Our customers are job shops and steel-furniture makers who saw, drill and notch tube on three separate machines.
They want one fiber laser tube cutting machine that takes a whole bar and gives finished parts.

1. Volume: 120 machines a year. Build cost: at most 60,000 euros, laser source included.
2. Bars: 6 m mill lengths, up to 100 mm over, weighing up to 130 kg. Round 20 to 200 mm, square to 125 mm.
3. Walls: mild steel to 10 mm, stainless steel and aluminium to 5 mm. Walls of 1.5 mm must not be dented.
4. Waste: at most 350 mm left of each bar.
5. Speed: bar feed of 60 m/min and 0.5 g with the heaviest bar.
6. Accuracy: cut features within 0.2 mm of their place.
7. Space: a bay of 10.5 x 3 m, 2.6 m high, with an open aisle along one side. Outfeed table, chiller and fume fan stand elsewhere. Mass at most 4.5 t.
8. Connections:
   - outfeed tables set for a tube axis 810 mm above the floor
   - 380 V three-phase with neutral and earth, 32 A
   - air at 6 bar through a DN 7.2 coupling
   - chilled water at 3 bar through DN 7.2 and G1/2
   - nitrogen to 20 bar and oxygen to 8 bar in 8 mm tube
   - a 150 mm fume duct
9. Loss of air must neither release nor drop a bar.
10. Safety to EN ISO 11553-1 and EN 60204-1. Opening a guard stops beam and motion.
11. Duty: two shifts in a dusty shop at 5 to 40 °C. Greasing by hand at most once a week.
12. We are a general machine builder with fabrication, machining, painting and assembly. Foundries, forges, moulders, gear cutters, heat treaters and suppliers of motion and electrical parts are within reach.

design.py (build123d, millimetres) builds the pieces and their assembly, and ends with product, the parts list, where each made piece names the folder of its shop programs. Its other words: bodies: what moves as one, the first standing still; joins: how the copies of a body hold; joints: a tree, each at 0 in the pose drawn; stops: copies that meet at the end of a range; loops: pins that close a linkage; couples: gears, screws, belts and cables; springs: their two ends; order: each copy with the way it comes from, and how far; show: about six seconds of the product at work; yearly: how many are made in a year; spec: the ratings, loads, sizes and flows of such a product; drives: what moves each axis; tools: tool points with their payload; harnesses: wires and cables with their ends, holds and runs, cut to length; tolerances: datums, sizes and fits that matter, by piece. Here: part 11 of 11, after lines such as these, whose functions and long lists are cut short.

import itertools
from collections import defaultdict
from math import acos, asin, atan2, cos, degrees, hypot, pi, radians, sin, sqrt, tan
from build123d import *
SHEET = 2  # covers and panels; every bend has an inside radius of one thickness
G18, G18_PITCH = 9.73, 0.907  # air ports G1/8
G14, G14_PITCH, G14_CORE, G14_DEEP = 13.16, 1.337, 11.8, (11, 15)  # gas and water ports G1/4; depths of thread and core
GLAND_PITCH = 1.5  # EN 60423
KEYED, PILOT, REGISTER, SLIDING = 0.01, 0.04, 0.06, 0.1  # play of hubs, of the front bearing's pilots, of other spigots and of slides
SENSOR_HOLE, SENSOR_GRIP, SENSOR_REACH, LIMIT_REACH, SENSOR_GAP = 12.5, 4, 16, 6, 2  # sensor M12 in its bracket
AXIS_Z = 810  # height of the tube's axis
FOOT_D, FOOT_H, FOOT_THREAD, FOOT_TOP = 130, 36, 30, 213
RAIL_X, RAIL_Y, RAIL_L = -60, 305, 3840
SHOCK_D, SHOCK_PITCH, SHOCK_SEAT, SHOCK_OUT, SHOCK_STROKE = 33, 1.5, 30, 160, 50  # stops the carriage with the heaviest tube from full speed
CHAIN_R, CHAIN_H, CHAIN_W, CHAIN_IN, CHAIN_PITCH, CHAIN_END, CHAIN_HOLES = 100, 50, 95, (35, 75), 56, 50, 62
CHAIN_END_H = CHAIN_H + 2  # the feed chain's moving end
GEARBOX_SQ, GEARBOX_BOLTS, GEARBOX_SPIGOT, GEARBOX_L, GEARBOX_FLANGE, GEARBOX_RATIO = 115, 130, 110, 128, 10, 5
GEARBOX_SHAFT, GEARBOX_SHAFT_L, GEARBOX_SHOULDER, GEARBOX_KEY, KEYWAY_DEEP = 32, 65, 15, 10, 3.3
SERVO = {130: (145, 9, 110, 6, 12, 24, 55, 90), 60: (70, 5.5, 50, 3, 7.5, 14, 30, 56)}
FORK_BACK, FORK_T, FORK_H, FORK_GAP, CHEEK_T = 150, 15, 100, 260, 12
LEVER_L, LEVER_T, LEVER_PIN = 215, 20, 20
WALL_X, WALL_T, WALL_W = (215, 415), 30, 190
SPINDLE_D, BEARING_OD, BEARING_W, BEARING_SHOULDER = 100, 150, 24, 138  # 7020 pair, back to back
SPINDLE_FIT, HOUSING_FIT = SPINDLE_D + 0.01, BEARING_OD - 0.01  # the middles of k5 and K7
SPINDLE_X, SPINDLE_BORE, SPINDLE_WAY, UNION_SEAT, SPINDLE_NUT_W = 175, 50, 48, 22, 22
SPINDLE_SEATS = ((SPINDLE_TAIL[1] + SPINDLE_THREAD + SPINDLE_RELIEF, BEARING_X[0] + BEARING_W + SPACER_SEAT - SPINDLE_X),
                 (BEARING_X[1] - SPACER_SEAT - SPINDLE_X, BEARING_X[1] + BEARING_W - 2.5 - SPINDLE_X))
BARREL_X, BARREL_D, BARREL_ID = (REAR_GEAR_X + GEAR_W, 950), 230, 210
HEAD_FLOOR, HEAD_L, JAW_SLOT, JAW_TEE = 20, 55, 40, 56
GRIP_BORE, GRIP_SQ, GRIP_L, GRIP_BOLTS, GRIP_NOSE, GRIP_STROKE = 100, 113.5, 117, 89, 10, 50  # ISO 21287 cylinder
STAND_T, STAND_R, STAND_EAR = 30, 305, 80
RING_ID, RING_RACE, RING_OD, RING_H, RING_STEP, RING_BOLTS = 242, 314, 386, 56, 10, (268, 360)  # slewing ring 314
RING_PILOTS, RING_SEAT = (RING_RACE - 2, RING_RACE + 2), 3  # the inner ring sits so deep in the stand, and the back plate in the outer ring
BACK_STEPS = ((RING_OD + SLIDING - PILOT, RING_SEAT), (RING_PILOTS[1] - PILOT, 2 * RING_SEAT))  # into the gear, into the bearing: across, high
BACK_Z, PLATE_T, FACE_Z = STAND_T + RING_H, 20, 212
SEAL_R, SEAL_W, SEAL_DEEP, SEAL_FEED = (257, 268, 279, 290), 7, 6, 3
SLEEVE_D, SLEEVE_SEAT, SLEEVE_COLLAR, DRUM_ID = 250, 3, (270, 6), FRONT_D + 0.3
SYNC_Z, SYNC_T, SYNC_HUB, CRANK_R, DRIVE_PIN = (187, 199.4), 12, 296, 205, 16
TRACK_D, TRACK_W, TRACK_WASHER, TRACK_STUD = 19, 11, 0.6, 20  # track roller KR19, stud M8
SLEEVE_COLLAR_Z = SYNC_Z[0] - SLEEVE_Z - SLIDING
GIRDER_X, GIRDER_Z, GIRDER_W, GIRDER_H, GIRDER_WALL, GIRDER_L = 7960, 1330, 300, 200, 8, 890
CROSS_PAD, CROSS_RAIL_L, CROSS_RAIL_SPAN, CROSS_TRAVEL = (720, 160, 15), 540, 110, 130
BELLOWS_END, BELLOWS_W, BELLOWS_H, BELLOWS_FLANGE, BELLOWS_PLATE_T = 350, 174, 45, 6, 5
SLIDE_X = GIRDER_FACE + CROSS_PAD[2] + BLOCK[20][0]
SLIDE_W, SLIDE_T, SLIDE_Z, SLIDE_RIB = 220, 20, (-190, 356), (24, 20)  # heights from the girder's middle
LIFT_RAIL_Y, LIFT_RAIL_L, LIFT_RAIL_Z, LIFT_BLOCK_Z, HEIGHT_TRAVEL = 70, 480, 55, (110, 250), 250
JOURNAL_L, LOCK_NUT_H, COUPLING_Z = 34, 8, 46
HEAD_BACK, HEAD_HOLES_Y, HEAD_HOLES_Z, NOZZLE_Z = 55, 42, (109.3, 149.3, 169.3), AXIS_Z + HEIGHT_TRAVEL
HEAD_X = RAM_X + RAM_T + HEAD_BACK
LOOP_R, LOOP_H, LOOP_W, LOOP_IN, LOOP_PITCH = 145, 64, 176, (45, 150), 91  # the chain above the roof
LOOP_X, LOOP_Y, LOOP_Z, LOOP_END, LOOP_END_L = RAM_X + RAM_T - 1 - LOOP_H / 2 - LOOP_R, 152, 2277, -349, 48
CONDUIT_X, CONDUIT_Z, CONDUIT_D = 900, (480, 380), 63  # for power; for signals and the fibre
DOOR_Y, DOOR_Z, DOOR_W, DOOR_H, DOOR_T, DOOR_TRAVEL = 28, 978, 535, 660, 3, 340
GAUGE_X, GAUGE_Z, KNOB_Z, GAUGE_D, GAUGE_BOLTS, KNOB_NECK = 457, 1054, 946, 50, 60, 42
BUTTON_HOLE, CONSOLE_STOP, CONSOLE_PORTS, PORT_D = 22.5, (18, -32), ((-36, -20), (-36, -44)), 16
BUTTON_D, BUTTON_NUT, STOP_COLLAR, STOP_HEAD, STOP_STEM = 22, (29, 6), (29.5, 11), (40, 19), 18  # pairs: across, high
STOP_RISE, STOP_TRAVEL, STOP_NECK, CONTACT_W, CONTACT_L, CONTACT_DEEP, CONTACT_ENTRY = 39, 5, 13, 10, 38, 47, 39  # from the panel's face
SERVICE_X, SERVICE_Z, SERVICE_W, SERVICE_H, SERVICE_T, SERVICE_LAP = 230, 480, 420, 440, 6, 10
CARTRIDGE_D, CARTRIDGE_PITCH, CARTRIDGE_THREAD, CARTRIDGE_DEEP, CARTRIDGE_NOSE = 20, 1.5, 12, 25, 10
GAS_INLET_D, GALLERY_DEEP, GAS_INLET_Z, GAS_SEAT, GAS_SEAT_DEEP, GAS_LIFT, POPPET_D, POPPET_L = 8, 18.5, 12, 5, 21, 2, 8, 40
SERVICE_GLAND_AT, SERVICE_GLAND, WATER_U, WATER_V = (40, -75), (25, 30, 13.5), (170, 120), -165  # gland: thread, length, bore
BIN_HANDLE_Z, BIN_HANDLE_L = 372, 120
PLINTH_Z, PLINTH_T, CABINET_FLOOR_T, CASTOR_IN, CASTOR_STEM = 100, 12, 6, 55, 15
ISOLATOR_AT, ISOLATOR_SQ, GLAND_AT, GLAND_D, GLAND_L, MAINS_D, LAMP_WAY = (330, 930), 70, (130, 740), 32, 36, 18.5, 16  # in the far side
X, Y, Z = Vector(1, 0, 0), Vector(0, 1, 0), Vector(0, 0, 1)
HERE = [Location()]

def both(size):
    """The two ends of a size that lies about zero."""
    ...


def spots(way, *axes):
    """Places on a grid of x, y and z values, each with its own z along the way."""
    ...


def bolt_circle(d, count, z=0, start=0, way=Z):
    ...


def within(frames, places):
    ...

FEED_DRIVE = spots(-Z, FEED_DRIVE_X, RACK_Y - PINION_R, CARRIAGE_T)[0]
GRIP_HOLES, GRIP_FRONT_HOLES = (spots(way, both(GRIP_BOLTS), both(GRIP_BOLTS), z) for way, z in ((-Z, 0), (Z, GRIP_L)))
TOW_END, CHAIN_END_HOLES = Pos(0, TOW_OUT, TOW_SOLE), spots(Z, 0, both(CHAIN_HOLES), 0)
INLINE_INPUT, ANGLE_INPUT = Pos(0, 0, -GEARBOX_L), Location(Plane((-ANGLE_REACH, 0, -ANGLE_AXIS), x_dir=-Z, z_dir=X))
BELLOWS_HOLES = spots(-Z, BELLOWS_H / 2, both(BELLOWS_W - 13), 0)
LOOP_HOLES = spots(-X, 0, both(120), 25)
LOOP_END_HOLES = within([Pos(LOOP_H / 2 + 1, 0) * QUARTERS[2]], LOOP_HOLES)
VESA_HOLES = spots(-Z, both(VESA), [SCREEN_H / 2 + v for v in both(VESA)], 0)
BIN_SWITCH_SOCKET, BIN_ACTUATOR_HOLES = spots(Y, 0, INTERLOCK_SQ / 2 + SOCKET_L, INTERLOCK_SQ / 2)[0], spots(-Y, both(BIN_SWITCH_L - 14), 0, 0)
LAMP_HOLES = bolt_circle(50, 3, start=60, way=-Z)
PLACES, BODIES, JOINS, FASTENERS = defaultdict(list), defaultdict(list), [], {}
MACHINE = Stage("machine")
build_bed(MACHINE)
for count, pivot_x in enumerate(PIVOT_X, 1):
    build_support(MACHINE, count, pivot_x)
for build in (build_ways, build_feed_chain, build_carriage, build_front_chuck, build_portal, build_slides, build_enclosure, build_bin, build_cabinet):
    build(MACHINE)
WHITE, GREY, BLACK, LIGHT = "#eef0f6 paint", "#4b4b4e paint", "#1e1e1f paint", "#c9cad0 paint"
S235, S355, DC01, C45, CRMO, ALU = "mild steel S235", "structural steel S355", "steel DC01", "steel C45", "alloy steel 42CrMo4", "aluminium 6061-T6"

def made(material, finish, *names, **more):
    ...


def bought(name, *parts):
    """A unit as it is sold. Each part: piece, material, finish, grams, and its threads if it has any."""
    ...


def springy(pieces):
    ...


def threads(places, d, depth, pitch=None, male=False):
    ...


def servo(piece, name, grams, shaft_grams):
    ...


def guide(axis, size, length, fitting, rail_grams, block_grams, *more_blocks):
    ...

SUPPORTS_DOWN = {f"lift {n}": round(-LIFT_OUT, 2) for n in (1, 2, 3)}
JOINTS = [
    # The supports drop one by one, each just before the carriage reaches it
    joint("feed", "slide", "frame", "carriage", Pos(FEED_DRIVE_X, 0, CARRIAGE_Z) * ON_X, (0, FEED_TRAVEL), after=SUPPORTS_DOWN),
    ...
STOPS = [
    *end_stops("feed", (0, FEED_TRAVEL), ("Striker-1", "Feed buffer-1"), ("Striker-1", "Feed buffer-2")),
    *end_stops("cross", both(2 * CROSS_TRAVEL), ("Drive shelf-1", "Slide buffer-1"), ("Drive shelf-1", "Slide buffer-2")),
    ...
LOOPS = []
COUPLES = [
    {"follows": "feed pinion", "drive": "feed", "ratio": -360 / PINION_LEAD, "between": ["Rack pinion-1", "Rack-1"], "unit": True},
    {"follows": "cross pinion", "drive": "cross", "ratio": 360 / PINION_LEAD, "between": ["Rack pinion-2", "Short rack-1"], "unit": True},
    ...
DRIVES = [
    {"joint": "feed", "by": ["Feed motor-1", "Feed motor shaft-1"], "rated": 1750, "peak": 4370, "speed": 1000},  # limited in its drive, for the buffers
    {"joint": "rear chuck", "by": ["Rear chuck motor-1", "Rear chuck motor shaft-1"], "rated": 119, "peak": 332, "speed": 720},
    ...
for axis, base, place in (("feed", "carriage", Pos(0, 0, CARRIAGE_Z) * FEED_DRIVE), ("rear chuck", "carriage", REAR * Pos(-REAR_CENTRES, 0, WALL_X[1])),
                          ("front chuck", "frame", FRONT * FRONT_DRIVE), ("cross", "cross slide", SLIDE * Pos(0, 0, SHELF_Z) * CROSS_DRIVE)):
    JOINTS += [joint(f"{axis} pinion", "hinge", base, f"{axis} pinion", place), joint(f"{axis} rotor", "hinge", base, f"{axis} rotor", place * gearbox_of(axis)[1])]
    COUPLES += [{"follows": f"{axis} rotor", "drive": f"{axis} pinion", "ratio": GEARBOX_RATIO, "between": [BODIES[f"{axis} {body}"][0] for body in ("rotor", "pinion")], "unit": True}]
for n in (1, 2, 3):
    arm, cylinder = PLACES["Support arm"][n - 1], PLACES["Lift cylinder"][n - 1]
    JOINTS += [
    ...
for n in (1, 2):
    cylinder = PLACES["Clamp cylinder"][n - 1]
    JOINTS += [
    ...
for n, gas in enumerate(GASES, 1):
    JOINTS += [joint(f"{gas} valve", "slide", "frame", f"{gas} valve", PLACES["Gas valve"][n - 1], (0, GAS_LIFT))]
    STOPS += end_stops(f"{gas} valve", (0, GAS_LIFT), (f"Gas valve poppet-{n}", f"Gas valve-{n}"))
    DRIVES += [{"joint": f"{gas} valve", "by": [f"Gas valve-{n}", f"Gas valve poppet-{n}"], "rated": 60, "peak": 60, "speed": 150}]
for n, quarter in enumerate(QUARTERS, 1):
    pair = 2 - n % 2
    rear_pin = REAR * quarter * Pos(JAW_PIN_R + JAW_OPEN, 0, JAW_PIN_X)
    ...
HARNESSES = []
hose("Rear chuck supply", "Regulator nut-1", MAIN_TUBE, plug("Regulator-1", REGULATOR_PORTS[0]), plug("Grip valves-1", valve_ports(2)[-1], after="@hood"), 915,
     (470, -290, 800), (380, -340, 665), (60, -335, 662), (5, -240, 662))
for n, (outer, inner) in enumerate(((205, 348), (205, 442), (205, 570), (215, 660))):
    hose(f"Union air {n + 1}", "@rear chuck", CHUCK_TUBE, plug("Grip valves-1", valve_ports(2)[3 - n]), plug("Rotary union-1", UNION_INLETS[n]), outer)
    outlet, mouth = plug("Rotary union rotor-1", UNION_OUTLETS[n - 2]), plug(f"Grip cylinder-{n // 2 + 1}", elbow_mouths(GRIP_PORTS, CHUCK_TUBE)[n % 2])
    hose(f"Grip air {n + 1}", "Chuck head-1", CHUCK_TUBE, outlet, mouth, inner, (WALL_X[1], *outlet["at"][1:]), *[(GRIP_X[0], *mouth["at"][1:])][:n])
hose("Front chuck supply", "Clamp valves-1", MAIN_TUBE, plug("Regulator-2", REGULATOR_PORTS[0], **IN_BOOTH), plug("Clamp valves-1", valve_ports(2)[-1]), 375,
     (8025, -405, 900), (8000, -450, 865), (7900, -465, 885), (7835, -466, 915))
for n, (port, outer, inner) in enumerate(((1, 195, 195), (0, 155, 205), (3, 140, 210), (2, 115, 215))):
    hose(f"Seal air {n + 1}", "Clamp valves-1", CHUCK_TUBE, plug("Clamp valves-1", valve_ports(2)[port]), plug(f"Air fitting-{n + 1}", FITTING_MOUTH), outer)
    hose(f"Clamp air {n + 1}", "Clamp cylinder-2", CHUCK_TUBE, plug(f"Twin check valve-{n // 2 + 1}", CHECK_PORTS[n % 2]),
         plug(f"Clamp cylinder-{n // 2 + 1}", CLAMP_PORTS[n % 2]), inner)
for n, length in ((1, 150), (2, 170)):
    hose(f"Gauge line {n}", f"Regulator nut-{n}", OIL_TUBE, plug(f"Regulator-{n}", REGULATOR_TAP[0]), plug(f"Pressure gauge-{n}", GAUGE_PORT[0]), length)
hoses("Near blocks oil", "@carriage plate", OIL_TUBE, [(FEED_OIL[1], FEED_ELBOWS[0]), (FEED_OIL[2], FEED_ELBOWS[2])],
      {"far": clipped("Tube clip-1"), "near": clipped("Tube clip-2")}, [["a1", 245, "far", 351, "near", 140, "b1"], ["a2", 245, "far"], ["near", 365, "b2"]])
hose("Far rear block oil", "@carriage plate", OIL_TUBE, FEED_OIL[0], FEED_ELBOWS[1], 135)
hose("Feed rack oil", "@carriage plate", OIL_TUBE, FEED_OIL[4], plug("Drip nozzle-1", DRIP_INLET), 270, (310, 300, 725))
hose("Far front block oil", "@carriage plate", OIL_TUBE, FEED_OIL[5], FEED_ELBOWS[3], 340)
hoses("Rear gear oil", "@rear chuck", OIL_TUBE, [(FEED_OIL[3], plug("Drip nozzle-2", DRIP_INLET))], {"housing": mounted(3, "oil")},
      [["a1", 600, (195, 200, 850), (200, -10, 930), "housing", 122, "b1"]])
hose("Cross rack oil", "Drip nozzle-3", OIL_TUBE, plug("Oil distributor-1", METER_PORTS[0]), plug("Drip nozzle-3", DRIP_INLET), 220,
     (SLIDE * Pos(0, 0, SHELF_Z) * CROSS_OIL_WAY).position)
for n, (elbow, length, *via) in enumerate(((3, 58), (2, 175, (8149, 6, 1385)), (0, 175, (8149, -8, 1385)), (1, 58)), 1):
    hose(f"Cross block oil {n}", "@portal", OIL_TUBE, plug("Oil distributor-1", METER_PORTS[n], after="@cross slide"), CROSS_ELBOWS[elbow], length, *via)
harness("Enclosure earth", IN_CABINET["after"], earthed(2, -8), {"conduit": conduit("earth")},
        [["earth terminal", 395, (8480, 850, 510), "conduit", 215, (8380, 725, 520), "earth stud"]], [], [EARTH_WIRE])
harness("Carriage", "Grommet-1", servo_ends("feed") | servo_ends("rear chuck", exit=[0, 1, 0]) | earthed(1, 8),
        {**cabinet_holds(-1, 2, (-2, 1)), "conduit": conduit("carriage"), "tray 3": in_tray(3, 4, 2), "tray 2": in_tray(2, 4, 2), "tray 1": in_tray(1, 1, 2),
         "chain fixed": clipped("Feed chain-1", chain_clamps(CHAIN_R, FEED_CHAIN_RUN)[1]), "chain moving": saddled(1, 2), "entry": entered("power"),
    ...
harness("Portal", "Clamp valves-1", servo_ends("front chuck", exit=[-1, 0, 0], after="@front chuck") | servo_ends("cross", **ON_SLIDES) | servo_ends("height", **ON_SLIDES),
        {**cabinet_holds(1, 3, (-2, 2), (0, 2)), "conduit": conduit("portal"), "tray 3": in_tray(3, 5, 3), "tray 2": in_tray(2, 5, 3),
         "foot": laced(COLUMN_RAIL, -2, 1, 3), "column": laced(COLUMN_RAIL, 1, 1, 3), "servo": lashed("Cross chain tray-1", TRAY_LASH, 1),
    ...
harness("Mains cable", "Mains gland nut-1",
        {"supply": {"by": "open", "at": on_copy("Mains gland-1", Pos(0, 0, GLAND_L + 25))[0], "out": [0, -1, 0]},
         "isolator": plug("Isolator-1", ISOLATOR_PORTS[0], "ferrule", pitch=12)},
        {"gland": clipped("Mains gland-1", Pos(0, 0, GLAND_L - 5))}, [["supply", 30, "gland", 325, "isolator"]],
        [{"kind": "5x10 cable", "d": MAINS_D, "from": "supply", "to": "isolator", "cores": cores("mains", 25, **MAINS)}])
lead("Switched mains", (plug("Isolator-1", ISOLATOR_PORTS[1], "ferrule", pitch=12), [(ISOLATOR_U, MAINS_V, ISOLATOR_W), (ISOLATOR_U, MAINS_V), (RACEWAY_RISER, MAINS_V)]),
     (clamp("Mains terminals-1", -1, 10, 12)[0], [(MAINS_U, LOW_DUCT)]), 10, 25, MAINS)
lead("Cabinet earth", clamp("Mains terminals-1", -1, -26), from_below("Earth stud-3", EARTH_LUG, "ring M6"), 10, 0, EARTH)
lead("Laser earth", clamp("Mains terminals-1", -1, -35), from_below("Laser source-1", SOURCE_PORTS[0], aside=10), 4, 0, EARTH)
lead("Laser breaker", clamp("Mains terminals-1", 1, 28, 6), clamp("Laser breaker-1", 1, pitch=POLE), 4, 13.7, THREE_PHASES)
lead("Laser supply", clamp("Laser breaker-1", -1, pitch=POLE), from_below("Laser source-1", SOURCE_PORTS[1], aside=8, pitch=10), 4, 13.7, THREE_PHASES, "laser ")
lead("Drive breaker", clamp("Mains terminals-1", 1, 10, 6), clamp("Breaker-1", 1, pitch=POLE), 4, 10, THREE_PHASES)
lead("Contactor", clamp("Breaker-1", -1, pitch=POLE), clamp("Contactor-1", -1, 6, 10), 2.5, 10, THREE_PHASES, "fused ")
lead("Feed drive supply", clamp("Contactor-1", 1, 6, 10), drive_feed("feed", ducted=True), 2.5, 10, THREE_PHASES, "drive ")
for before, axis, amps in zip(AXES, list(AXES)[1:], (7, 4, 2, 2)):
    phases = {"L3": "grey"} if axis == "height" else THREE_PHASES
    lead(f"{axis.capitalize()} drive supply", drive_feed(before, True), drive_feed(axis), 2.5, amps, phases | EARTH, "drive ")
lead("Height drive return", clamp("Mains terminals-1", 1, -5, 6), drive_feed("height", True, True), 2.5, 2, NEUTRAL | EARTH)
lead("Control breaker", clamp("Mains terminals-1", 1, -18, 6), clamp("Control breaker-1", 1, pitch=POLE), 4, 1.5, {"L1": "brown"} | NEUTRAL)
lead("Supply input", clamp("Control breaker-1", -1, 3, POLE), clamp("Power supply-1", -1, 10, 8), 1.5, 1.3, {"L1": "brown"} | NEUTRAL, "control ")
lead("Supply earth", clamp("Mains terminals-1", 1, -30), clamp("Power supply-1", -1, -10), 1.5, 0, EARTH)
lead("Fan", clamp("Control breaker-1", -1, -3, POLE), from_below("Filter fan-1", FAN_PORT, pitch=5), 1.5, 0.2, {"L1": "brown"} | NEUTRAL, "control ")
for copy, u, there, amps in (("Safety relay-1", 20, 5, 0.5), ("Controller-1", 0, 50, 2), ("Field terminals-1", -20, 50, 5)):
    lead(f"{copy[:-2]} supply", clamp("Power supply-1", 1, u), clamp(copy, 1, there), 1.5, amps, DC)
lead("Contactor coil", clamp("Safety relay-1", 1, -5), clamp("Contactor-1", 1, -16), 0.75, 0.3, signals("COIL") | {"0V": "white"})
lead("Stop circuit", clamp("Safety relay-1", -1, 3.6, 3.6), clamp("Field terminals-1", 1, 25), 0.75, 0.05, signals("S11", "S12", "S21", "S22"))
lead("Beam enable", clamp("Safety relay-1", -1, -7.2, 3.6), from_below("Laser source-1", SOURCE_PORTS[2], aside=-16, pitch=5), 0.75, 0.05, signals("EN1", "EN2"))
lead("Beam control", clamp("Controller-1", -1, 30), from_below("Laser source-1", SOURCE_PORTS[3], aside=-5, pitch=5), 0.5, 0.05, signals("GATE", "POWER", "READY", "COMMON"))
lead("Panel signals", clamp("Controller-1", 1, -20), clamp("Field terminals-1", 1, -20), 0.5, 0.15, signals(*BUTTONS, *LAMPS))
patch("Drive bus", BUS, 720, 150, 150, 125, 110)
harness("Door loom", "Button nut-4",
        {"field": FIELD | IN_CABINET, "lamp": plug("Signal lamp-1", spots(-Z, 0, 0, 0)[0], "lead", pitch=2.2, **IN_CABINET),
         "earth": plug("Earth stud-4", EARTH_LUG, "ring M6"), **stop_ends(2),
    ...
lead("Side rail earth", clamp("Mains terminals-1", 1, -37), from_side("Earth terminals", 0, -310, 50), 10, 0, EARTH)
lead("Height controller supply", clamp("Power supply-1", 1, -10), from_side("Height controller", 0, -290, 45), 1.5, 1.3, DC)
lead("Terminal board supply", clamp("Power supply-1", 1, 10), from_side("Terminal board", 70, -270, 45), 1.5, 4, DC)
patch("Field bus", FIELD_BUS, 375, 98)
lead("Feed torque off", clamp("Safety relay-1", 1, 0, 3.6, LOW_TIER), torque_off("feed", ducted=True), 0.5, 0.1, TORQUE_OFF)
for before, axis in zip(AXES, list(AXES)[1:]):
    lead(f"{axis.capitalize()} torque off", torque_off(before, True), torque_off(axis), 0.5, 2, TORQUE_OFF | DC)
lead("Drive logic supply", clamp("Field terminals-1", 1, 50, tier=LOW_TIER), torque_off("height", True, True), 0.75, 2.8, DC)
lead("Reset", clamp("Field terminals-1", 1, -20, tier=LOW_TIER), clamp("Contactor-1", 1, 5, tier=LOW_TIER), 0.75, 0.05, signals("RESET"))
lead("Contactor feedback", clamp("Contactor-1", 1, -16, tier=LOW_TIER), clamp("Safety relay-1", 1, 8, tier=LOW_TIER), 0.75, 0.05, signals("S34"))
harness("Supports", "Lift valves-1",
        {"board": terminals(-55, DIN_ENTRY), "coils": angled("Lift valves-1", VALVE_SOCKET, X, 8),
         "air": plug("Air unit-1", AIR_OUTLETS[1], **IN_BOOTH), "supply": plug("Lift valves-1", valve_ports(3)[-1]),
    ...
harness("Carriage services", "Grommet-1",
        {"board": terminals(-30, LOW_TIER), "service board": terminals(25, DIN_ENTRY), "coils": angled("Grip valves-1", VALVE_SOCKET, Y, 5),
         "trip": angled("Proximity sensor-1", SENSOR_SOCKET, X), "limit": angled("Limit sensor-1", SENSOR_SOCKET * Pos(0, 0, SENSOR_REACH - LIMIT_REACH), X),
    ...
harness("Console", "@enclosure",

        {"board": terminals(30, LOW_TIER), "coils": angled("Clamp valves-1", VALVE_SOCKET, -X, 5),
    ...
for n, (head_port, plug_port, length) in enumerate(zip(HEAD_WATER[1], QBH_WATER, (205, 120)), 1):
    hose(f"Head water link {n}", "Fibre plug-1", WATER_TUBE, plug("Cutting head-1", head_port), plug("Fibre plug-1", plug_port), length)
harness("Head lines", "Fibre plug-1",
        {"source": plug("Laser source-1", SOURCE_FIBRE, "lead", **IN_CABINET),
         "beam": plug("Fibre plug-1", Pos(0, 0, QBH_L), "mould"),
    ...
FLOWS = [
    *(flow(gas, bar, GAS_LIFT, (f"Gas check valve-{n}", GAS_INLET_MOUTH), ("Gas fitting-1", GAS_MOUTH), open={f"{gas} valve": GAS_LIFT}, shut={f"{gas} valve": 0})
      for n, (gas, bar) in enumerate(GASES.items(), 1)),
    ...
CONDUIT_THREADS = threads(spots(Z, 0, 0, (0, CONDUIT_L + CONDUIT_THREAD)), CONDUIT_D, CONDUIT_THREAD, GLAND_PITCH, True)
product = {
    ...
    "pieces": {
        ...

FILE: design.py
        **made(DC01, WHITE, "Front panel", "Left wall", "Back wall", "Right wall", "Upper right wall", "Roof", "Rear hatch", "Console", "Console cheek",
               "Cabinet shell", "Cabinet roof", "Cabinet door", "Cabinet door cap"),
        **made(S235, WHITE, "Eye pad", "Roof rail", "Sill rail", "Extraction spigot", "Enclosure stay", "Long boss", "Keyboard shelf", "Keyboard rib",
               "Mounting bar"),
        **made(S235, BLACK, "Enclosure leg", "Leg plate", "Curtain rail", "Short boss"),
        **made(DC01, GREY, "Fascia header", "Left jamb", "Right jamb", "Door frame", "Bin wall", "Bin back", "Plinth", "Plinth back"),
        **made(S235, GREY, "Plinth base", "Bin floor", "Beam dump", "Bin runner", "Cabinet floor"),
        **made(S235, BLACK, "Bin guide", "Bin stop"),
        **made(DC01, LIGHT, "Fascia trim", "Door inlay"),
        **made("galvanised steel DX51D", "zinc steel", "Front curtain strip", "Side curtain strip"),
        **made("rubber EPDM", "#363837 rubber", "Front curtain", "Side curtain", "Barrel wiper"),
        **made("acrylic", "#3c3c40 clear", "Door window"),
        **made("UHMW-PE", "black plastic", "Door guide"),
        **made(ALU, "anodised aluminium", "Pinion guard", "Gas manifold"),
        **made(DC01, BLACK, "Tie bracket", "Height guard"),
        **made(DC01, WHITE, "Cabinet sill"),
        **made(S235, WHITE, "Hatch strip", "Service plate", "Interlock pad", "Door keeper", "Lock block", "Mounting plate", "Side plate"),
        **made(S235, "zinc steel", "Lock spindle", "Lock hook"),
        **made(S235, BLACK, "Portal duct", "Roof bar"),
        **made(DC01, BLACK, "Roof coaming"),
        **made(C45, "blackened steel", "Bearing cap"),
        **made(S355, "ground steel", "Spindle spacer"),
        **FASTENERS,
        "Lever nut": {"bought": "ISO7040 M16"},
        "Guide nut": {"bought": "ISO7040 M5"},
        "Leg nut": {"bought": "ISO4032 M12"},
        **bought("weld stud M5 x 30, ISO 13918 PT, steel 4.8, copper plated", ("Guide stud", "mild steel", "copper", 5, threads([Pos(0, 0, 30)], 5, 29, male=True))),
        **bought("clevis pin 20 x 96 with groove", ("Anchor pin", C45, "zinc steel", 255)),
        **bought("shoulder screw 20 x 40, M16, ISO 7379, 12.9", ("Lever pin", CRMO, "blackened steel", 200, threads([Pos(0, 0, -2 * LEVER_T)], 16, 22, male=True))),
        **springy(bought("shaft circlip DIN 471 20 x 1.2, groove 19 x 1.3", ("Anchor circlip", "spring steel", "blackened steel", 1.3))),
        **bought("eye bolt DIN580 M12, 340 kg, steel C15E, zinc-plated", ("Lifting eye", "forged steel C15E", "zinc steel", 170, threads(HERE, 12, 20.5, male=True))),
        **bought("hydraulic safety shock absorber M33 x 1.5, stroke 50, 620 J, with lock nut and buffer cap",
                 ("Feed buffer", "steel", "blackened steel", 700, threads(HERE, SHOCK_D, SHOCK_SEAT - 2, SHOCK_PITCH, True))),
        **bought("rubber stop buffer 20 x 20, stud M6", ("Slide buffer", "rubber", "black rubber", 14, threads(HERE, 6, 18, male=True))),
        **bought("machine levelling foot M30 x 155, fixed base 130, 4000 kg",
                 ("Levelling foot", "steel", "blackened steel", 4600, threads([Pos(0, 0, FOOT_TOP)], FOOT_THREAD, 155, male=True))),
        **bought("levelling foot M12 x 80, fixed base 60", ("Enclosure foot", "steel", "blackened steel", 390, threads([Pos(0, 0, 106)], 12, 80, male=True))),
        **bought("fixed castor, polyamide 50 x 18, two-hole plate 84 x 32, 75 kg", ("Bin castor", "zinc steel", "black paint", 90), ("Bin castor wheel", "PA6", "black plastic", 30)),
        **bought("levelling castor, wheel 50, 100 high, stem M12, 250 kg",
                 ("Cabinet castor", "aluminium", "#9a9ba0 paint", 750, threads(HERE, 12, CASTOR_STEM, male=True)), ("Cabinet castor wheel", "PA6", "grey plastic", 55)),
        **guide("Feed", 30, RAIL_L, "oil elbow", 17160, 880),
        **guide("Cross", 20, CROSS_RAIL_L, "oil elbow", 1190, 300, "Far cross block"),
        **guide("Height", 20, LIFT_RAIL_L, "grease nipple", 1060, 300),
        **bought("helical rack and pinion set, module 2, 30 teeth, hardened and ground, with a shrink disc clamp hub",
                 ("Rack", C45, "blackened steel", 8000), ("End rack", C45, "blackened steel", 6000), ("Short rack", C45, "blackened steel", 2000),
                 ("Rack pinion", "case-hardening steel 16MnCr5", "steel", 920)),
        **bought("ball screw and nut 16 x 10, thread 400 long, 10.8 kN",
                 ("Ball screw", "bearing steel", "bright steel", 660, threads([Pos(0, 0, COUPLING_Z - 2)], 12, 12, 1, True)), ("Ball nut", "bearing steel", "grey steel", 241)),
        **bought("bearing lock nut M12 x 1, 19 x 8", ("Screw lock nut", C45, "blackened steel", 12, threads([Pos(0, 0, LOCK_NUT_H)], 12, LOCK_NUT_H, 1))),
        **bought("fixed screw support BK12, block 60 x 43, axis 25 high",
                 ("Fixed support", C45, "blackened steel", 361), ("Fixed support bearing", "bearing steel", "ground steel", 39)),
        **bought("free screw support BF12, block 60 x 43, axis 25 high",
                 ("Free support", C45, "blackened steel", 258), ("Free support bearing", "bearing steel", "ground steel", 20)),
        **bought("bellows coupling 10 N m, 40 x 44, bores 10 and 14, clamp hubs", ("Screw coupling", "aluminium", "aluminium", 94)),
        **bought("angular contact bearing 7020, 100 x 150 x 24, 15 deg, P4, sealed and greased",
                 ("Spindle bearing outer", "bearing steel", "ground steel", 585), ("Spindle bearing inner", "bearing steel", "ground steel", 715)),
        **bought("precision lock nut M100 x 2, 130 x 22, radial screws",
                 ("Spindle nut", CRMO, "blackened steel", 880, threads([Pos(0, 0, SPINDLE_NUT_W)], SPINDLE_D, SPINDLE_NUT_W, 2))),
        **bought("four-point slewing bearing 242 x 386 x 56, both rings with ground pilots and tapped M10",
                 ("Chuck bearing inner", CRMO, "steel", 11233, threads(bolt_circle(RING_BOLTS[0], 12, way=-Z), 10, 22)),
                 ("Chuck bearing outer", CRMO, "steel", 14142, threads(bolt_circle(RING_BOLTS[1], 12, RING_H), 10, 22))),
        **bought("drawn cup needle bearing HK1616, 16 x 22 x 16", ("Roller bearing", "bearing steel", "steel", 16)),
        **bought("needle track roller KR19-PP with stud M8, sealed and greased for life",
                 ("Track roller", "bearing steel", "steel", 29, threads([Pos(0, 0, TRACK_STUD)], 8, TRACK_STUD, male=True))),
        **bought("wrapped PTFE-lined plain bush 250 x 255 x 10, ISO 3547", ("Ring bush", "steel, bronze and PTFE", "steel", 150)),
        **bought("pillow block bearing UCP205 for shaft 25, with a concentric clamp collar",
                 ("Pillow block", "cast iron", "black paint", 715), ("Pillow block ring", "bearing steel", "ground steel", 115)),
        **bought("spring index plunger M12 x 1.5, short thread, pin 6",
                 ("Index plunger", "steel", "blackened steel", 15, threads(HERE, 12, CHEEK_T, 1.5, True)), ("Index pin", "steel", "black plastic", 18)),
        **{k: v for r in SEAL_R for k, v in bought(f"air transfer face seal {2 * r} x {SEAL_W}", (f"Air seal {2 * r}", "rubber PU", "black rubber", 90)).items()},
        **bought("planetary servo gearbox 115, ratio 5, 290 N m, clamp hub 24",
                 ("Gearbox", "steel and aluminium", "grey paint", 6084, threads(bolt_circle(SERVO[130][0], 4, -GEARBOX_L, 45, -Z), 8, 16)),
                 ("Gearbox shaft", CRMO, "steel", 810, threads([Pos(0, 0, GEARBOX_SHAFT_L)], 12, 28)), ("Gearbox hub", "steel", "steel", 468)),
        **bought("right-angle spiral bevel servo gearbox 115, ratio 5, 210 N m, clamp hub 24",
                 ("Angle gearbox", "steel and aluminium", "grey paint", 6900, threads(within([ANGLE_INPUT], bolt_circle(SERVO[130][0], 4, 0, 45, -Z)), 8, 16)),
                 ("Angle gearbox shaft", CRMO, "steel", 1380, threads([Pos(0, 0, GEARBOX_SHAFT_L)], 12, 28)), ("Angle gearbox hub", "steel", "steel", 495)),
        **servo("Feed motor", "130 flange, 1.8 kW, 1500 rpm, 3000 rpm top", 8080, 520),
        **servo("Front chuck motor", "130 flange, 1.8 kW, 1500 rpm, 3000 rpm top", 8080, 520),
        **servo("Rear chuck motor", "130 flange, 1.3 kW, 1500 rpm, 3000 rpm top", 6580, 520),
        **servo("Cross motor", "130 flange, 0.85 kW, 1500 rpm, 3000 rpm top", 4980, 520),
        **servo("Height motor", "60 flange, 0.4 kW, 3000 rpm, brake 1.3 N m", 1415, 145),
        **bought("ISO air cylinder 100 x 80 with rear eye and rod fork, magnetic piston, piloted check and throttle block, push-in 8, 4712 N at 6 bar",
                 ("Lift cylinder", "aluminium", "anodised aluminium", 4150), ("Lift rod", "chromed steel C45", "chrome", 2000)),
        **bought("compact air cylinder ISO 21287, 100 x 50, rod tapped M12, piloted check block, push-in elbows 6, 4712 N at 6 bar",
                 ("Grip cylinder", "aluminium", "aluminium", 2160, threads(GRIP_HOLES, 10, 17), threads(GRIP_FRONT_HOLES, 10, 20)),
                 ("Grip rod", "stainless steel", "stainless steel", 560, threads([Pos(0, 0, GRIP_L + GRIP_NOSE)], 12, 20))),
        **bought("compact air cylinder 63 x 100 with rear eye and rod eye, both ports in the rear cap, push-in 6, 1870 N at 6 bar",
                 ("Clamp cylinder", "aluminium", "aluminium", 1500), ("Clamp rod", "stainless steel", "stainless steel", 330)),
        **bought("rotary air union, four passages, push-in 6, plug-in rotor 50, 10 bar",
                 ("Rotary union", "aluminium", "anodised aluminium", 1200, threads(spots(-Z, both(50), 0, 0), 6, 10)),
                 ("Rotary union rotor", "stainless steel", "stainless steel", 1700)),
        **bought("valve terminal, three 5/3 solenoid valves 24 V 1 W, centre vented, push-in 8", ("Lift valves", "aluminium", "#b9bcc2 plastic", 780)),
        **bought("valve terminal, two 5/3 solenoid valves 24 V 1 W, centre vented, with throttles, push-in 6", ("Grip valves", "aluminium", "#b9bcc2 plastic", 560)),
        **bought("valve terminal, two 5/3 solenoid valves 24 V 1 W, centre vented, push-in 6", ("Clamp valves", "aluminium", "#b9bcc2 plastic", 540)),
        **bought("twin piloted check valve, flange mount with O-rings, push-in 6, 10 bar", ("Twin check valve", "aluminium", "anodised aluminium", 95)),
        **bought("straight push-in fitting G1/8 for tube 6", ("Air fitting", "brass", "nickel", 14, threads(HERE, G18, 6, G18_PITCH, True))),
        **bought("piston oil distributor, five outlets of 0.1 ml, push-in 4", ("Oil distributor", "aluminium and brass", "aluminium", 150)),
        **bought("piston oil distributor, six outlets of 0.1 ml, push-in 4", ("Carriage oil distributor", "aluminium and brass", "aluminium", 160)),
        **bought("oil drip nozzle M8, spout 39, push-in 4", ("Drip nozzle", "brass", "brass", 15, threads(HERE, 8, 10, male=True))),
        **bought("straight grease nipple M6, DIN 71412", ("Grease nipple", "zinc steel", "zinc steel", 3, threads(HERE, 6, 5.5, male=True))),
        **bought("flush grease nipple M6, DIN 3405", ("Flush grease nipple", "zinc steel", "zinc steel", 2, threads(HERE, 6, 5.5, male=True))),
        **bought("P-clip for a bundle of 7, 12 wide, hole M5", ("Tube clip", "zinc steel", "zinc steel", 4)),
        **bought("snap-in stand-off cable clamp for a bundle of 16, hole 6.5, sheet 2", ("Fibre clamp", "PA6", "black plastic", 2)),
        **bought("cable tie saddle 22 x 16 with stud M6", ("Tie mount", "PA6", "black plastic", 4, threads(HERE, 6, 9, male=True))),
        **bought("twin cable tie saddle 60 x 16 with stud M6", ("Twin tie mount", "PA6", "black plastic", 7, threads(HERE, 6, 9, male=True))),
        **bought("snap-in cable entry for hole 50, sheet 2, split insert with three bores", ("Grommet", "PA6", "black plastic", 14)),
        **bought("air service unit G3/8, 1700 L/min: lockable dump valve, filter regulator, pressure switch 24 V, three push-in 8",
                 ("Air unit", "aluminium", "#c9cad0 paint", 950)),
        **bought("lubrication pump 2 L tank, 24 V 25 W, 15 bar, level switch, two push-in 4", ("Oil pump", "aluminium and plastic", "#d8d4c0 plastic", 2500)),
        **bought("2/2 cartridge solenoid valve M20 x 1.5, normally closed, seat 5, 25 bar, cleaned for oxygen, 24 V 12 W",
                 ("Gas valve", "brass", "black plastic", 260, threads(HERE, CARTRIDGE_D, CARTRIDGE_THREAD - 2, CARTRIDGE_PITCH, True)),
                 ("Gas valve poppet", "stainless steel", "stainless steel", 16)),
        **bought("proportional pressure cartridge valve M20 x 1.5, 0.2 to 25 bar, 0 to 10 V, cleaned for oxygen, 24 V 10 W",
                 ("Proportional valve", "brass", "dark grey plastic", 420, threads(HERE, CARTRIDGE_D, CARTRIDGE_THREAD - 2, CARTRIDGE_PITCH, True))),
        **bought("pressure transmitter G1/4, 25 bar, 24 V, 0 to 10 V, plug M12",
                 ("Pressure transmitter", "stainless steel", "stainless steel", 80, threads(HERE, G14, 9, G14_PITCH, True))),
        **bought("compression fitting G1/4 for tube 8, 40 bar", ("Gas fitting", "brass", "brass", 32, threads(HERE, G14, 9, G14_PITCH, True))),
        **bought("check valve G1/4 with compression fitting for tube 8, 40 bar, cleaned for oxygen",
                 ("Gas check valve", "brass", "brass", 70, threads(HERE, G14, 9, G14_PITCH, True))),
        **bought("sealing plug G1/4, DIN 908, 40 bar", ("Gallery plug", "brass", "brass", 17, threads(HERE, G14, 9, G14_PITCH, True))),
        **bought("bulkhead coupling plug DN 7.2, G1/4, push-in 6", ("Water coupling", "brass", "nickel", 42, threads(HERE, G14, SERVICE_T, G14_PITCH, True))),
        **bought("bulkhead water flow switch 1 l/min, PNP 24 V, coupling plug DN 7.2, G1/4, push-in 6",
                 ("Flow switch", "brass", "nickel", 290, threads(HERE, G14, SERVICE_T, G14_PITCH, True))),
        **bought("reed switch for a cylinder's slot, 24 V, with clamp screw and lead", ("Reed switch", "PA6", "black plastic", 4)),
        **bought("safety door switch 31 x 96, 2 NC, 24 V, plug M12", ("Interlock", "PA6-GF30", "#e0302c plastic", 110)),
        **bought("straight coded tongue 16 x 3 for a door interlock", ("Interlock tongue", "stainless steel", "stainless steel", 22)),
        **bought("coded non-contact safety switch 88 x 31 x 31 with a magnetic latch of 60 N, 2 NC, 24 V, plug M12", ("Bin interlock", "PA6-GF30", "#e0302c plastic", 160)),
        **bought("coded actuator 88 x 25 x 13 with latching magnet, inserts M5", ("Bin actuator", "PA6-GF30", "#e0302c plastic", 70, threads(BIN_ACTUATOR_HOLES, 5, 10))),
        **bought("clamp-on safety edge 24 x 30 for sheet 2, 550 long, 2 NC, 24 V, with lead", ("Safety edge", "rubber EPDM", "black rubber", 260)),
        **bought("acrylic foam glazing tape, 1 thick, adhesive on both faces", ("Window tape", "acrylic foam", "black rubber", 40)),
        **bought("QBH plug of the delivery fibre, locked by the clamp ring of its socket", ("Fibre plug", "stainless steel", "stainless steel", 280)),
        **bought("inductive proximity sensor M12 x 1, 4 mm, PNP 24 V, plug M12",
                 ("Proximity sensor", "brass", "nickel", 33, threads([Pos(0, 0, SENSOR_REACH - 5)], 12, 37, 1, True))),
        **bought("flush inductive proximity sensor M12 x 1, 4 mm, PNP NC 24 V, plug M12",
                 ("Limit sensor", "brass", "nickel", 33, threads([Pos(0, 0, LIMIT_REACH - 1)], 12, 41, 1, True))),
        **bought("sensor lock nut M12 x 1", ("Sensor nut", "brass", "nickel", 4.6, threads([Pos(0, 0, 4)], 12, 4, 1))),
        **bought("panel pressure gauge 50 with front flange, push-in 4, 10 bar", ("Pressure gauge", "stainless steel", "chrome", 130)),
        **bought("panel air regulator, push-in 8, gauge port 4, 0.5 to 8.5 bar",
                 ("Regulator", "aluminium", "#c9cad0 plastic", 280, threads([Pos(0, 0, 10)], KNOB_NECK, 12, 1.5, True))),
        **bought("panel nut M42 x 1.5", ("Regulator nut", "aluminium", "aluminium", 11, threads([Pos(0, 0, 7)], KNOB_NECK, 7, 1.5))),
        **bought("friction-stop gas spring 8/18, stroke 350, 55 N, with eyes", ("Gas spring", "steel", "black paint", 300), ("Gas spring rod", "steel", "chrome", 170)),
        **bought("drag chain 35 x 75 inside, R 100, travel 7000, steel inserts M6 in its clip-on moving end", ("Feed chain", "pa6 glass filled", "black plastic", 6950),
                 ("Feed chain end", "pa6 glass filled", "black plastic", 100, threads(CHAIN_END_HOLES, 6, (CHAIN_END_H - CHAIN_IN[0]) / 2))),
        **bought("drag chain 35 x 75 inside, R 200, travel 260, with the two M6 fixings of its fixed end", ("Cross chain", "pa6 glass filled", "black plastic", 1680)),
        **bought("closed drag chain 45 x 150 inside, R 145, pitch 91, travel 250, steel inserts M8 in its ends",
                 ("Height chain", "pa6 glass filled", "#2a2a2b plastic", 3300, threads(within([Pos(-LOOP_R - LOOP_H / 2, 0, LOOP_END)], LOOP_HOLES), 8, 9.5)),
                 ("Height chain end", "pa6 glass filled", "#2a2a2b plastic", 260, threads(LOOP_END_HOLES, 8, 10.5)),
                 ("Chain pin", "acetal", "#f2dc2a plastic", 3)),
        **springy(bought("bellows way cover 174 x 45, 20 folds, 70 to 420 long, with two flanges",
                         ("Cross bellows", "rubber CR on polyester", "black rubber", 350, threads(BELLOWS_HOLES, 5, BELLOWS_FLANGE)))),
        **bought("autofocus fiber laser cutting head, 3 kW, QBH socket with clamp ring, water-cooled, capacitive height sensor",
                 ("Cutting head", "aluminium", "#c8b060 paint", 4200, threads(spots(-Z, 0, 0, 10), 14, 7, 1))),
        **bought("laser nozzle 28, M14 x 1, orifice 1.5", ("Nozzle", "copper", "copper", 32, threads([Pos(0, 0, 15)], 14, 5, 1, True))),
        **bought("industrial monitor 19.5 in, 24 V 25 W, VESA 75", ("Monitor", "aluminium", WHITE, 3200, threads(VESA_HOLES, 4, 10)),
                 ("Monitor screen", "glass", "#19191b plastic", 400)),
        **bought("compact wireless keyboard", ("Keyboard", "ABS", "black plastic", 380)),
        **bought("wireless mouse", ("Mouse", "ABS", "black plastic", 90)),
        **bought("emergency stop button 22 mm, 40 mm head, twist release, 2 NC",
                 ("Stop button", "PA6", "grey plastic", 14, threads([Pos(0, 0, -0.5)], BUTTON_D, STOP_NECK - 0.5, 1.5, True)), ("Stop button head", "PA6", "#e0302c plastic", 14),
                 ("Stop button nut", "PA6", "grey plastic", 4, threads([Pos(0, 0, -SHEET)], BUTTON_D, BUTTON_NUT[1], 1.5)), ("Stop button contacts", "PA6", "grey plastic", 28)),
        **bought("flush push button 22 mm, 24 V, 1 NO", ("Push button", "PA6", "black plastic", 30, threads(HERE, BUTTON_D, 14, 1.5, True))),

        **bought("fixing ring M22 x 1.5", ("Button nut", "PA6", "black plastic", 3, threads([Pos(0, 0, BUTTON_NUT[1])], BUTTON_D, BUTTON_NUT[1], 1.5))),
        **bought("USB-A panel socket M16 x 1 with its lead", ("Data socket", "PA6", "dark grey plastic", 10, threads(HERE, PORT_D, 14, 1, True))),
        **bought("fixing ring M16 x 1", ("Socket nut", "PA6", "black plastic", 1, threads([Pos(0, 0, 4)], PORT_D, 4, 1))),
        **bought("bow handle 120, tapped M6", ("Bin handle", "steel", "chrome", 150, threads(spots(Y, both(BIN_HANDLE_L), 0, 0), 6, 12))),
        **bought("LED signal lamp 50 on a pole, three colours, 24 V 3 W", ("Signal lamp", "aluminium", "#a4a6b0 paint", 420, threads(LAMP_HOLES, 4, 10)),
                 ("Signal lamp lens", "PC", "#20f0e0 plastic", 60)),
        **bought("lift-off flag hinge 80 x 60 x 2.5, right, welded, 30 kg a pair", ("Hinge frame leaf", "stainless steel 304", WHITE, 58),
                 ("Hinge door leaf", "stainless steel 304", WHITE, 42)),
        **bought("snap-in cabinet filter fan for cut-out 224, 180 m3/h, 230 V 35 W", ("Filter fan", "ABS", "light grey plastic", 1800)),
        **bought("snap-in cabinet outlet filter for cut-out 224", ("Outlet filter", "ABS", "light grey plastic", 550)),
        **bought("AC servo amplifier with front terminals, 3 kW, 400 V, 11.9 A, 110 x 260 x 200", ("Large servo drive", "aluminium and plastic", "dark grey plastic", 4500)),
        **bought("AC servo amplifier with front terminals, 1.5 kW, 400 V, 5.4 A, 80 x 180 x 180", ("Medium servo drive", "aluminium and plastic", "dark grey plastic", 2300)),
        **bought("AC servo amplifier with front terminals, 0.4 kW, 230 V, 2.8 A, 40 x 168 x 170", ("Small servo drive", "aluminium and plastic", "dark grey plastic", 1000)),
        **bought("fiber laser source 3 kW, 1070 nm, 380 V 9 kW input, water-cooled", ("Laser source", "steel and aluminium", "dark grey paint", 45000)),
        **bought("top-hat rail 35 x 7.5, EN 60715, 615 long", ("Top-hat rail", "zinc steel", "zinc steel", 225)),
        **bought("top-hat rail 35 x 7.5, EN 60715, 290 long", ("Side rail", "zinc steel", "zinc steel", 105)),
        **bought("slotted wiring duct 40 x 60 with cover, backed with foam tape, 2.6 m", ("Wiring duct", "PVC", "grey plastic", 850)),
        **bought("distribution terminal block for 35 mm rail, five poles, 63 A, with end clamp", ("Mains terminals", "PA6 V0", "grey plastic", 300)),
        **bought("miniature circuit breaker 3-pole C20 400 V", ("Laser breaker", "PA6-GF30 V0", "light grey plastic", 330)),
        **bought("miniature circuit breaker 3-pole C16 400 V", ("Breaker", "PA6-GF30 V0", "light grey plastic", 330)),
        **bought("miniature circuit breaker 1-pole and neutral C6 230 V, twin terminals", ("Control breaker", "PA6-GF30 V0", "light grey plastic", 220)),
        **bought("safety contactor 3-pole 25 A with mirror contact, coil 24 V DC 6 W", ("Contactor", "PA6-GF30 V0", "light grey plastic", 520)),
        **bought("rail power supply 24 V 10 A 240 W", ("Power supply", "aluminium and plastic", "aluminium", 900)),
        **bought("two-channel safety relay 24 V 2 W, four contacts", ("Safety relay", "PA6 V0", "#f2dc2a plastic", 200)),
        **bought("tube cutting computer for 35 mm rail, two bus ports, HDMI, two USB, 8 in, 8 out, 24 V 45 W", ("Controller", "aluminium and plastic", "dark grey plastic", 850)),
        **bought("bus terminal module for 35 mm rail, 16 in, 24 out, 2 analogue, 24 V 4 W, each way limited to 2 A, with end clamp",
                 ("Terminal board", "PA6 V0", "#2f6b46 plastic", 480)),
        **bought("capacitive height controller with focus driver, for 35 mm rail, bus port, 24 V 30 W", ("Height controller", "aluminium and plastic", "dark grey plastic", 380)),
        **bought("earth terminal block for 35 mm rail, three ways of 10 mm2, with rail clamp", ("Earth terminals", "PA6 V0", "#9cc43a plastic", 110)),
        **bought("keyed quarter-turn lock, clip-in for hole 22.5 x 20.1, with detents and a socket for a spindle",
                 ("Door lock", "PA6-GF30", "black plastic", 12), ("Door lock barrel", "zinc", "chrome", 45)),
        **bought("self-adhesive soft PU foam seal 10 x 4.5, 4.1 m", ("Door seal", "PU foam", "black rubber", 20)),
        **bought("double-deck terminal strip for 35 mm rail, 2 x 24 ways of 2.5 mm2, with a 4 A fuse and end clamp", ("Field terminals", "PA6 V0", "grey plastic", 260)),
        **bought("lockable main switch 4-pole 40 A with earth terminal, for a 22 hole",
                 ("Isolator", "PA6 V0", "grey plastic", 260, threads([Pos(0, 0, 8)], BUTTON_D, 8, 1.5, True)),
                 ("Isolator handle", "PA6", "#e0302c plastic", 55, threads([Pos(0, 0, 9)], BUTTON_D, 9, 1.5))),
        **bought("cable gland M32 x 1.5 for cable 15 to 21", ("Mains gland", "PA6", "grey plastic", 28, threads(HERE, GLAND_D, 10, GLAND_PITCH, True))),
        **bought("cable gland M25 x 1.5 with a split insert", ("Service gland", "PA6", "grey plastic", 16, threads(HERE, SERVICE_GLAND[0], 10, GLAND_PITCH, True))),
        **bought("gland lock nut M32 x 1.5", ("Mains gland nut", "PA6", "grey plastic", 4, threads([Pos(0, 0, 5)], GLAND_D, 5, GLAND_PITCH))),
        **bought("collared earth weld stud M6 x 12", ("Earth stud", "mild steel", "copper", 7, threads([Pos(0, 0, 16)], 6, 12, male=True))),
        "Earth nut": {"bought": "ISO4032 M6"},
        **bought("bulkhead cable gland M63 x 1.5, split insert with three bores", ("Cable conduit", "brass", "nickel", 540, CONDUIT_THREADS)),
        **bought("bulkhead cable gland M63 x 1.5, split insert with four bores", ("Signal conduit", "brass", "nickel", 540, CONDUIT_THREADS)),
        **bought("conduit lock nut M63 x 1.5", ("Conduit nut", "brass", "nickel", 65, threads([Pos(0, 0, 7)], CONDUIT_D, 7, 1.5))),
    },
    "bodies": BODIES,
    "joins": JOINS,
    "joints": JOINTS,
    "stops": STOPS,
    "loops": LOOPS,
    "couples": COUPLES,
    "drives": DRIVES,
    # The bellows only fold and stretch between their ends, and press on nothing
    "springs": [{"copy": f"Cross bellows-{n}", "from": ["frame", [SLIDE_X, side * BELLOWS_END, GIRDER_Z]], "to": ["cross slide", [SLIDE_X, side * SLIDE_W / 2, GIRDER_Z]]}
                for n, side in ((1, -1), (2, 1))],
    # The heaviest tube, 150 kg, is an estimate. The middle support bears half of it, and any of the three may have to.
    # The feed moves it with 1180 N at 0.8 g. At 6 bar the four rear jaws press with 1390 N each when greased (friction 0.10)
    # and 1060 N when nearly dry (0.15); their teeth, at a grip of 0.5, hold 2780 and 2120 N.
    # The rear chuck feeds and turns the whole tube, but bears half of its weight at most
    "tools": [{"on": "Nozzle-1", "at": [HEAD_X, 0, NOZZLE_Z], "payload_kg": 0},
              {"on": "Chuck head-1", "at": [BARREL_X[1] + HEAD_L, 0, AXIS_Z], "payload_kg": 150},
              *({"on": f"Support wheel-{n}", "at": list(place.position), "payload_kg": 75} for n, place in enumerate(PLACES["Support wheel"], 1))],
    "harnesses": HARNESSES,
    "tolerances": {
        "Spindle": {"features": [{"at": [SPINDLE_FIT / 2, 0, sum(seat) / 2], "size": "js5", "ra": 0.4} for seat in SPINDLE_SEATS]},
        **{wall: {"features": [{"at": [HOUSING_FIT / 2, 0, WALL_T / 2], "size": "JS7"}]} for wall in ("Housing rear wall", "Housing front wall")},
        **{pinion: {"features": [{"at": [GEARBOX_SHAFT / 2, 0, 0], "size": "H7"}]} for pinion in ("Rear pinion", "Front pinion")},
        "Chuck stand": {"features": [{"at": [(RING_PILOTS[0] + PILOT) / 2, 0, STAND_T - RING_SEAT / 2], "size": "JS7"}]},
        "Chuck back plate": {"features": [*({"at": [d / 2, 0, RING_SEAT / 2 - height], "size": "js7"} for d, height in BACK_STEPS),
                                          {"at": [SLEEVE_D / 2, 0, PLATE_T - SLEEVE_SEAT / 2], "size": "JS8"}]},
        "Chuck face plate": {"features": [{"at": [SLEEVE_D / 2, 0, SLEEVE_SEAT / 2], "size": "JS8"}]},
        "Chuck sleeve": {"features": [{"at": [(SLEEVE_D - REGISTER) / 2, 0, z], "size": "js7"} for z in (SLEEVE_SEAT, SLEEVE_COLLAR_Z + SYNC_T)]},
        "together": [["Housing base", "Carriage plate"], ["Stand foot", "Far rail pad"], ["Near stand foot", "Near rail pad"], ["Portal foot", "Portal seat"]],
    },
    "order": MACHINE.steps,
    "show": [
        {"move": {"grip 1": 12, "grip 2": 12, "clamp 1": 45, "clamp 2": 45}, "seconds": 0.6},
        {"move": {"lift 1": SUPPORTS_DOWN["lift 1"], "feed": 650}, "seconds": 0.7},
        {"move": {"lift 2": SUPPORTS_DOWN["lift 2"], "feed": 2350, "height": -225, "nitrogen valve": GAS_LIFT}, "seconds": 1.8},
        {"move": {"rear chuck": 180, "front chuck": 180, "cross": 70, "feed": 2750}, "seconds": 0.8},
        {"move": {"rear chuck": 360, "front chuck": 360, "cross": -70, "feed": 3500, "lift 3": SUPPORTS_DOWN["lift 3"]}, "seconds": 0.8},
        {"move": {"rear chuck": 720, "front chuck": 720, "cross": 0, "feed": 5100}, "seconds": 1.7},
        {"move": {"height": 0, "nitrogen valve": 0}, "seconds": 0.5},
        {"move": {"door": DOOR_TRAVEL}, "seconds": 0.8},
    ],
    "spec": {
        "size": [9150, 2400, 2300], "grams": 3500000, "volts": 380, "watts": 16000, "flows": FLOWS,
        "mates": [["Near rail pad-1", "rail bed 30"], ["Far rail pad-1", "rail bed 30"],
                  ["Carriage plate-1", "planetary square 115 mount", list((PLACES["Carriage plate"][0] * FEED_DRIVE).position), list(Z)],
                  ["Chuck stand-1", "planetary square 115 mount"], ["Console-1", "22 hole"]],
        # At 6 bar a front roller closes with 670 N on tube of 220, 610 N on 120 and 480 N on 15 when its slide is greased (friction 0.10),
        # and with 600, 530 and 390 N when nearly dry (0.15); one figure stands for all
        "work": [{"drive": "grip 1", "by": "fluid", "out": "rear jaw 1", "travel": GRIP_STROKE, "newtons": 1200, "rated": 4712},
                 {"drive": "clamp 1", "by": "fluid", "out": "front jaw 1", "travel": 102.5, "newtons": 400, "rated": 1870}],
    },
}
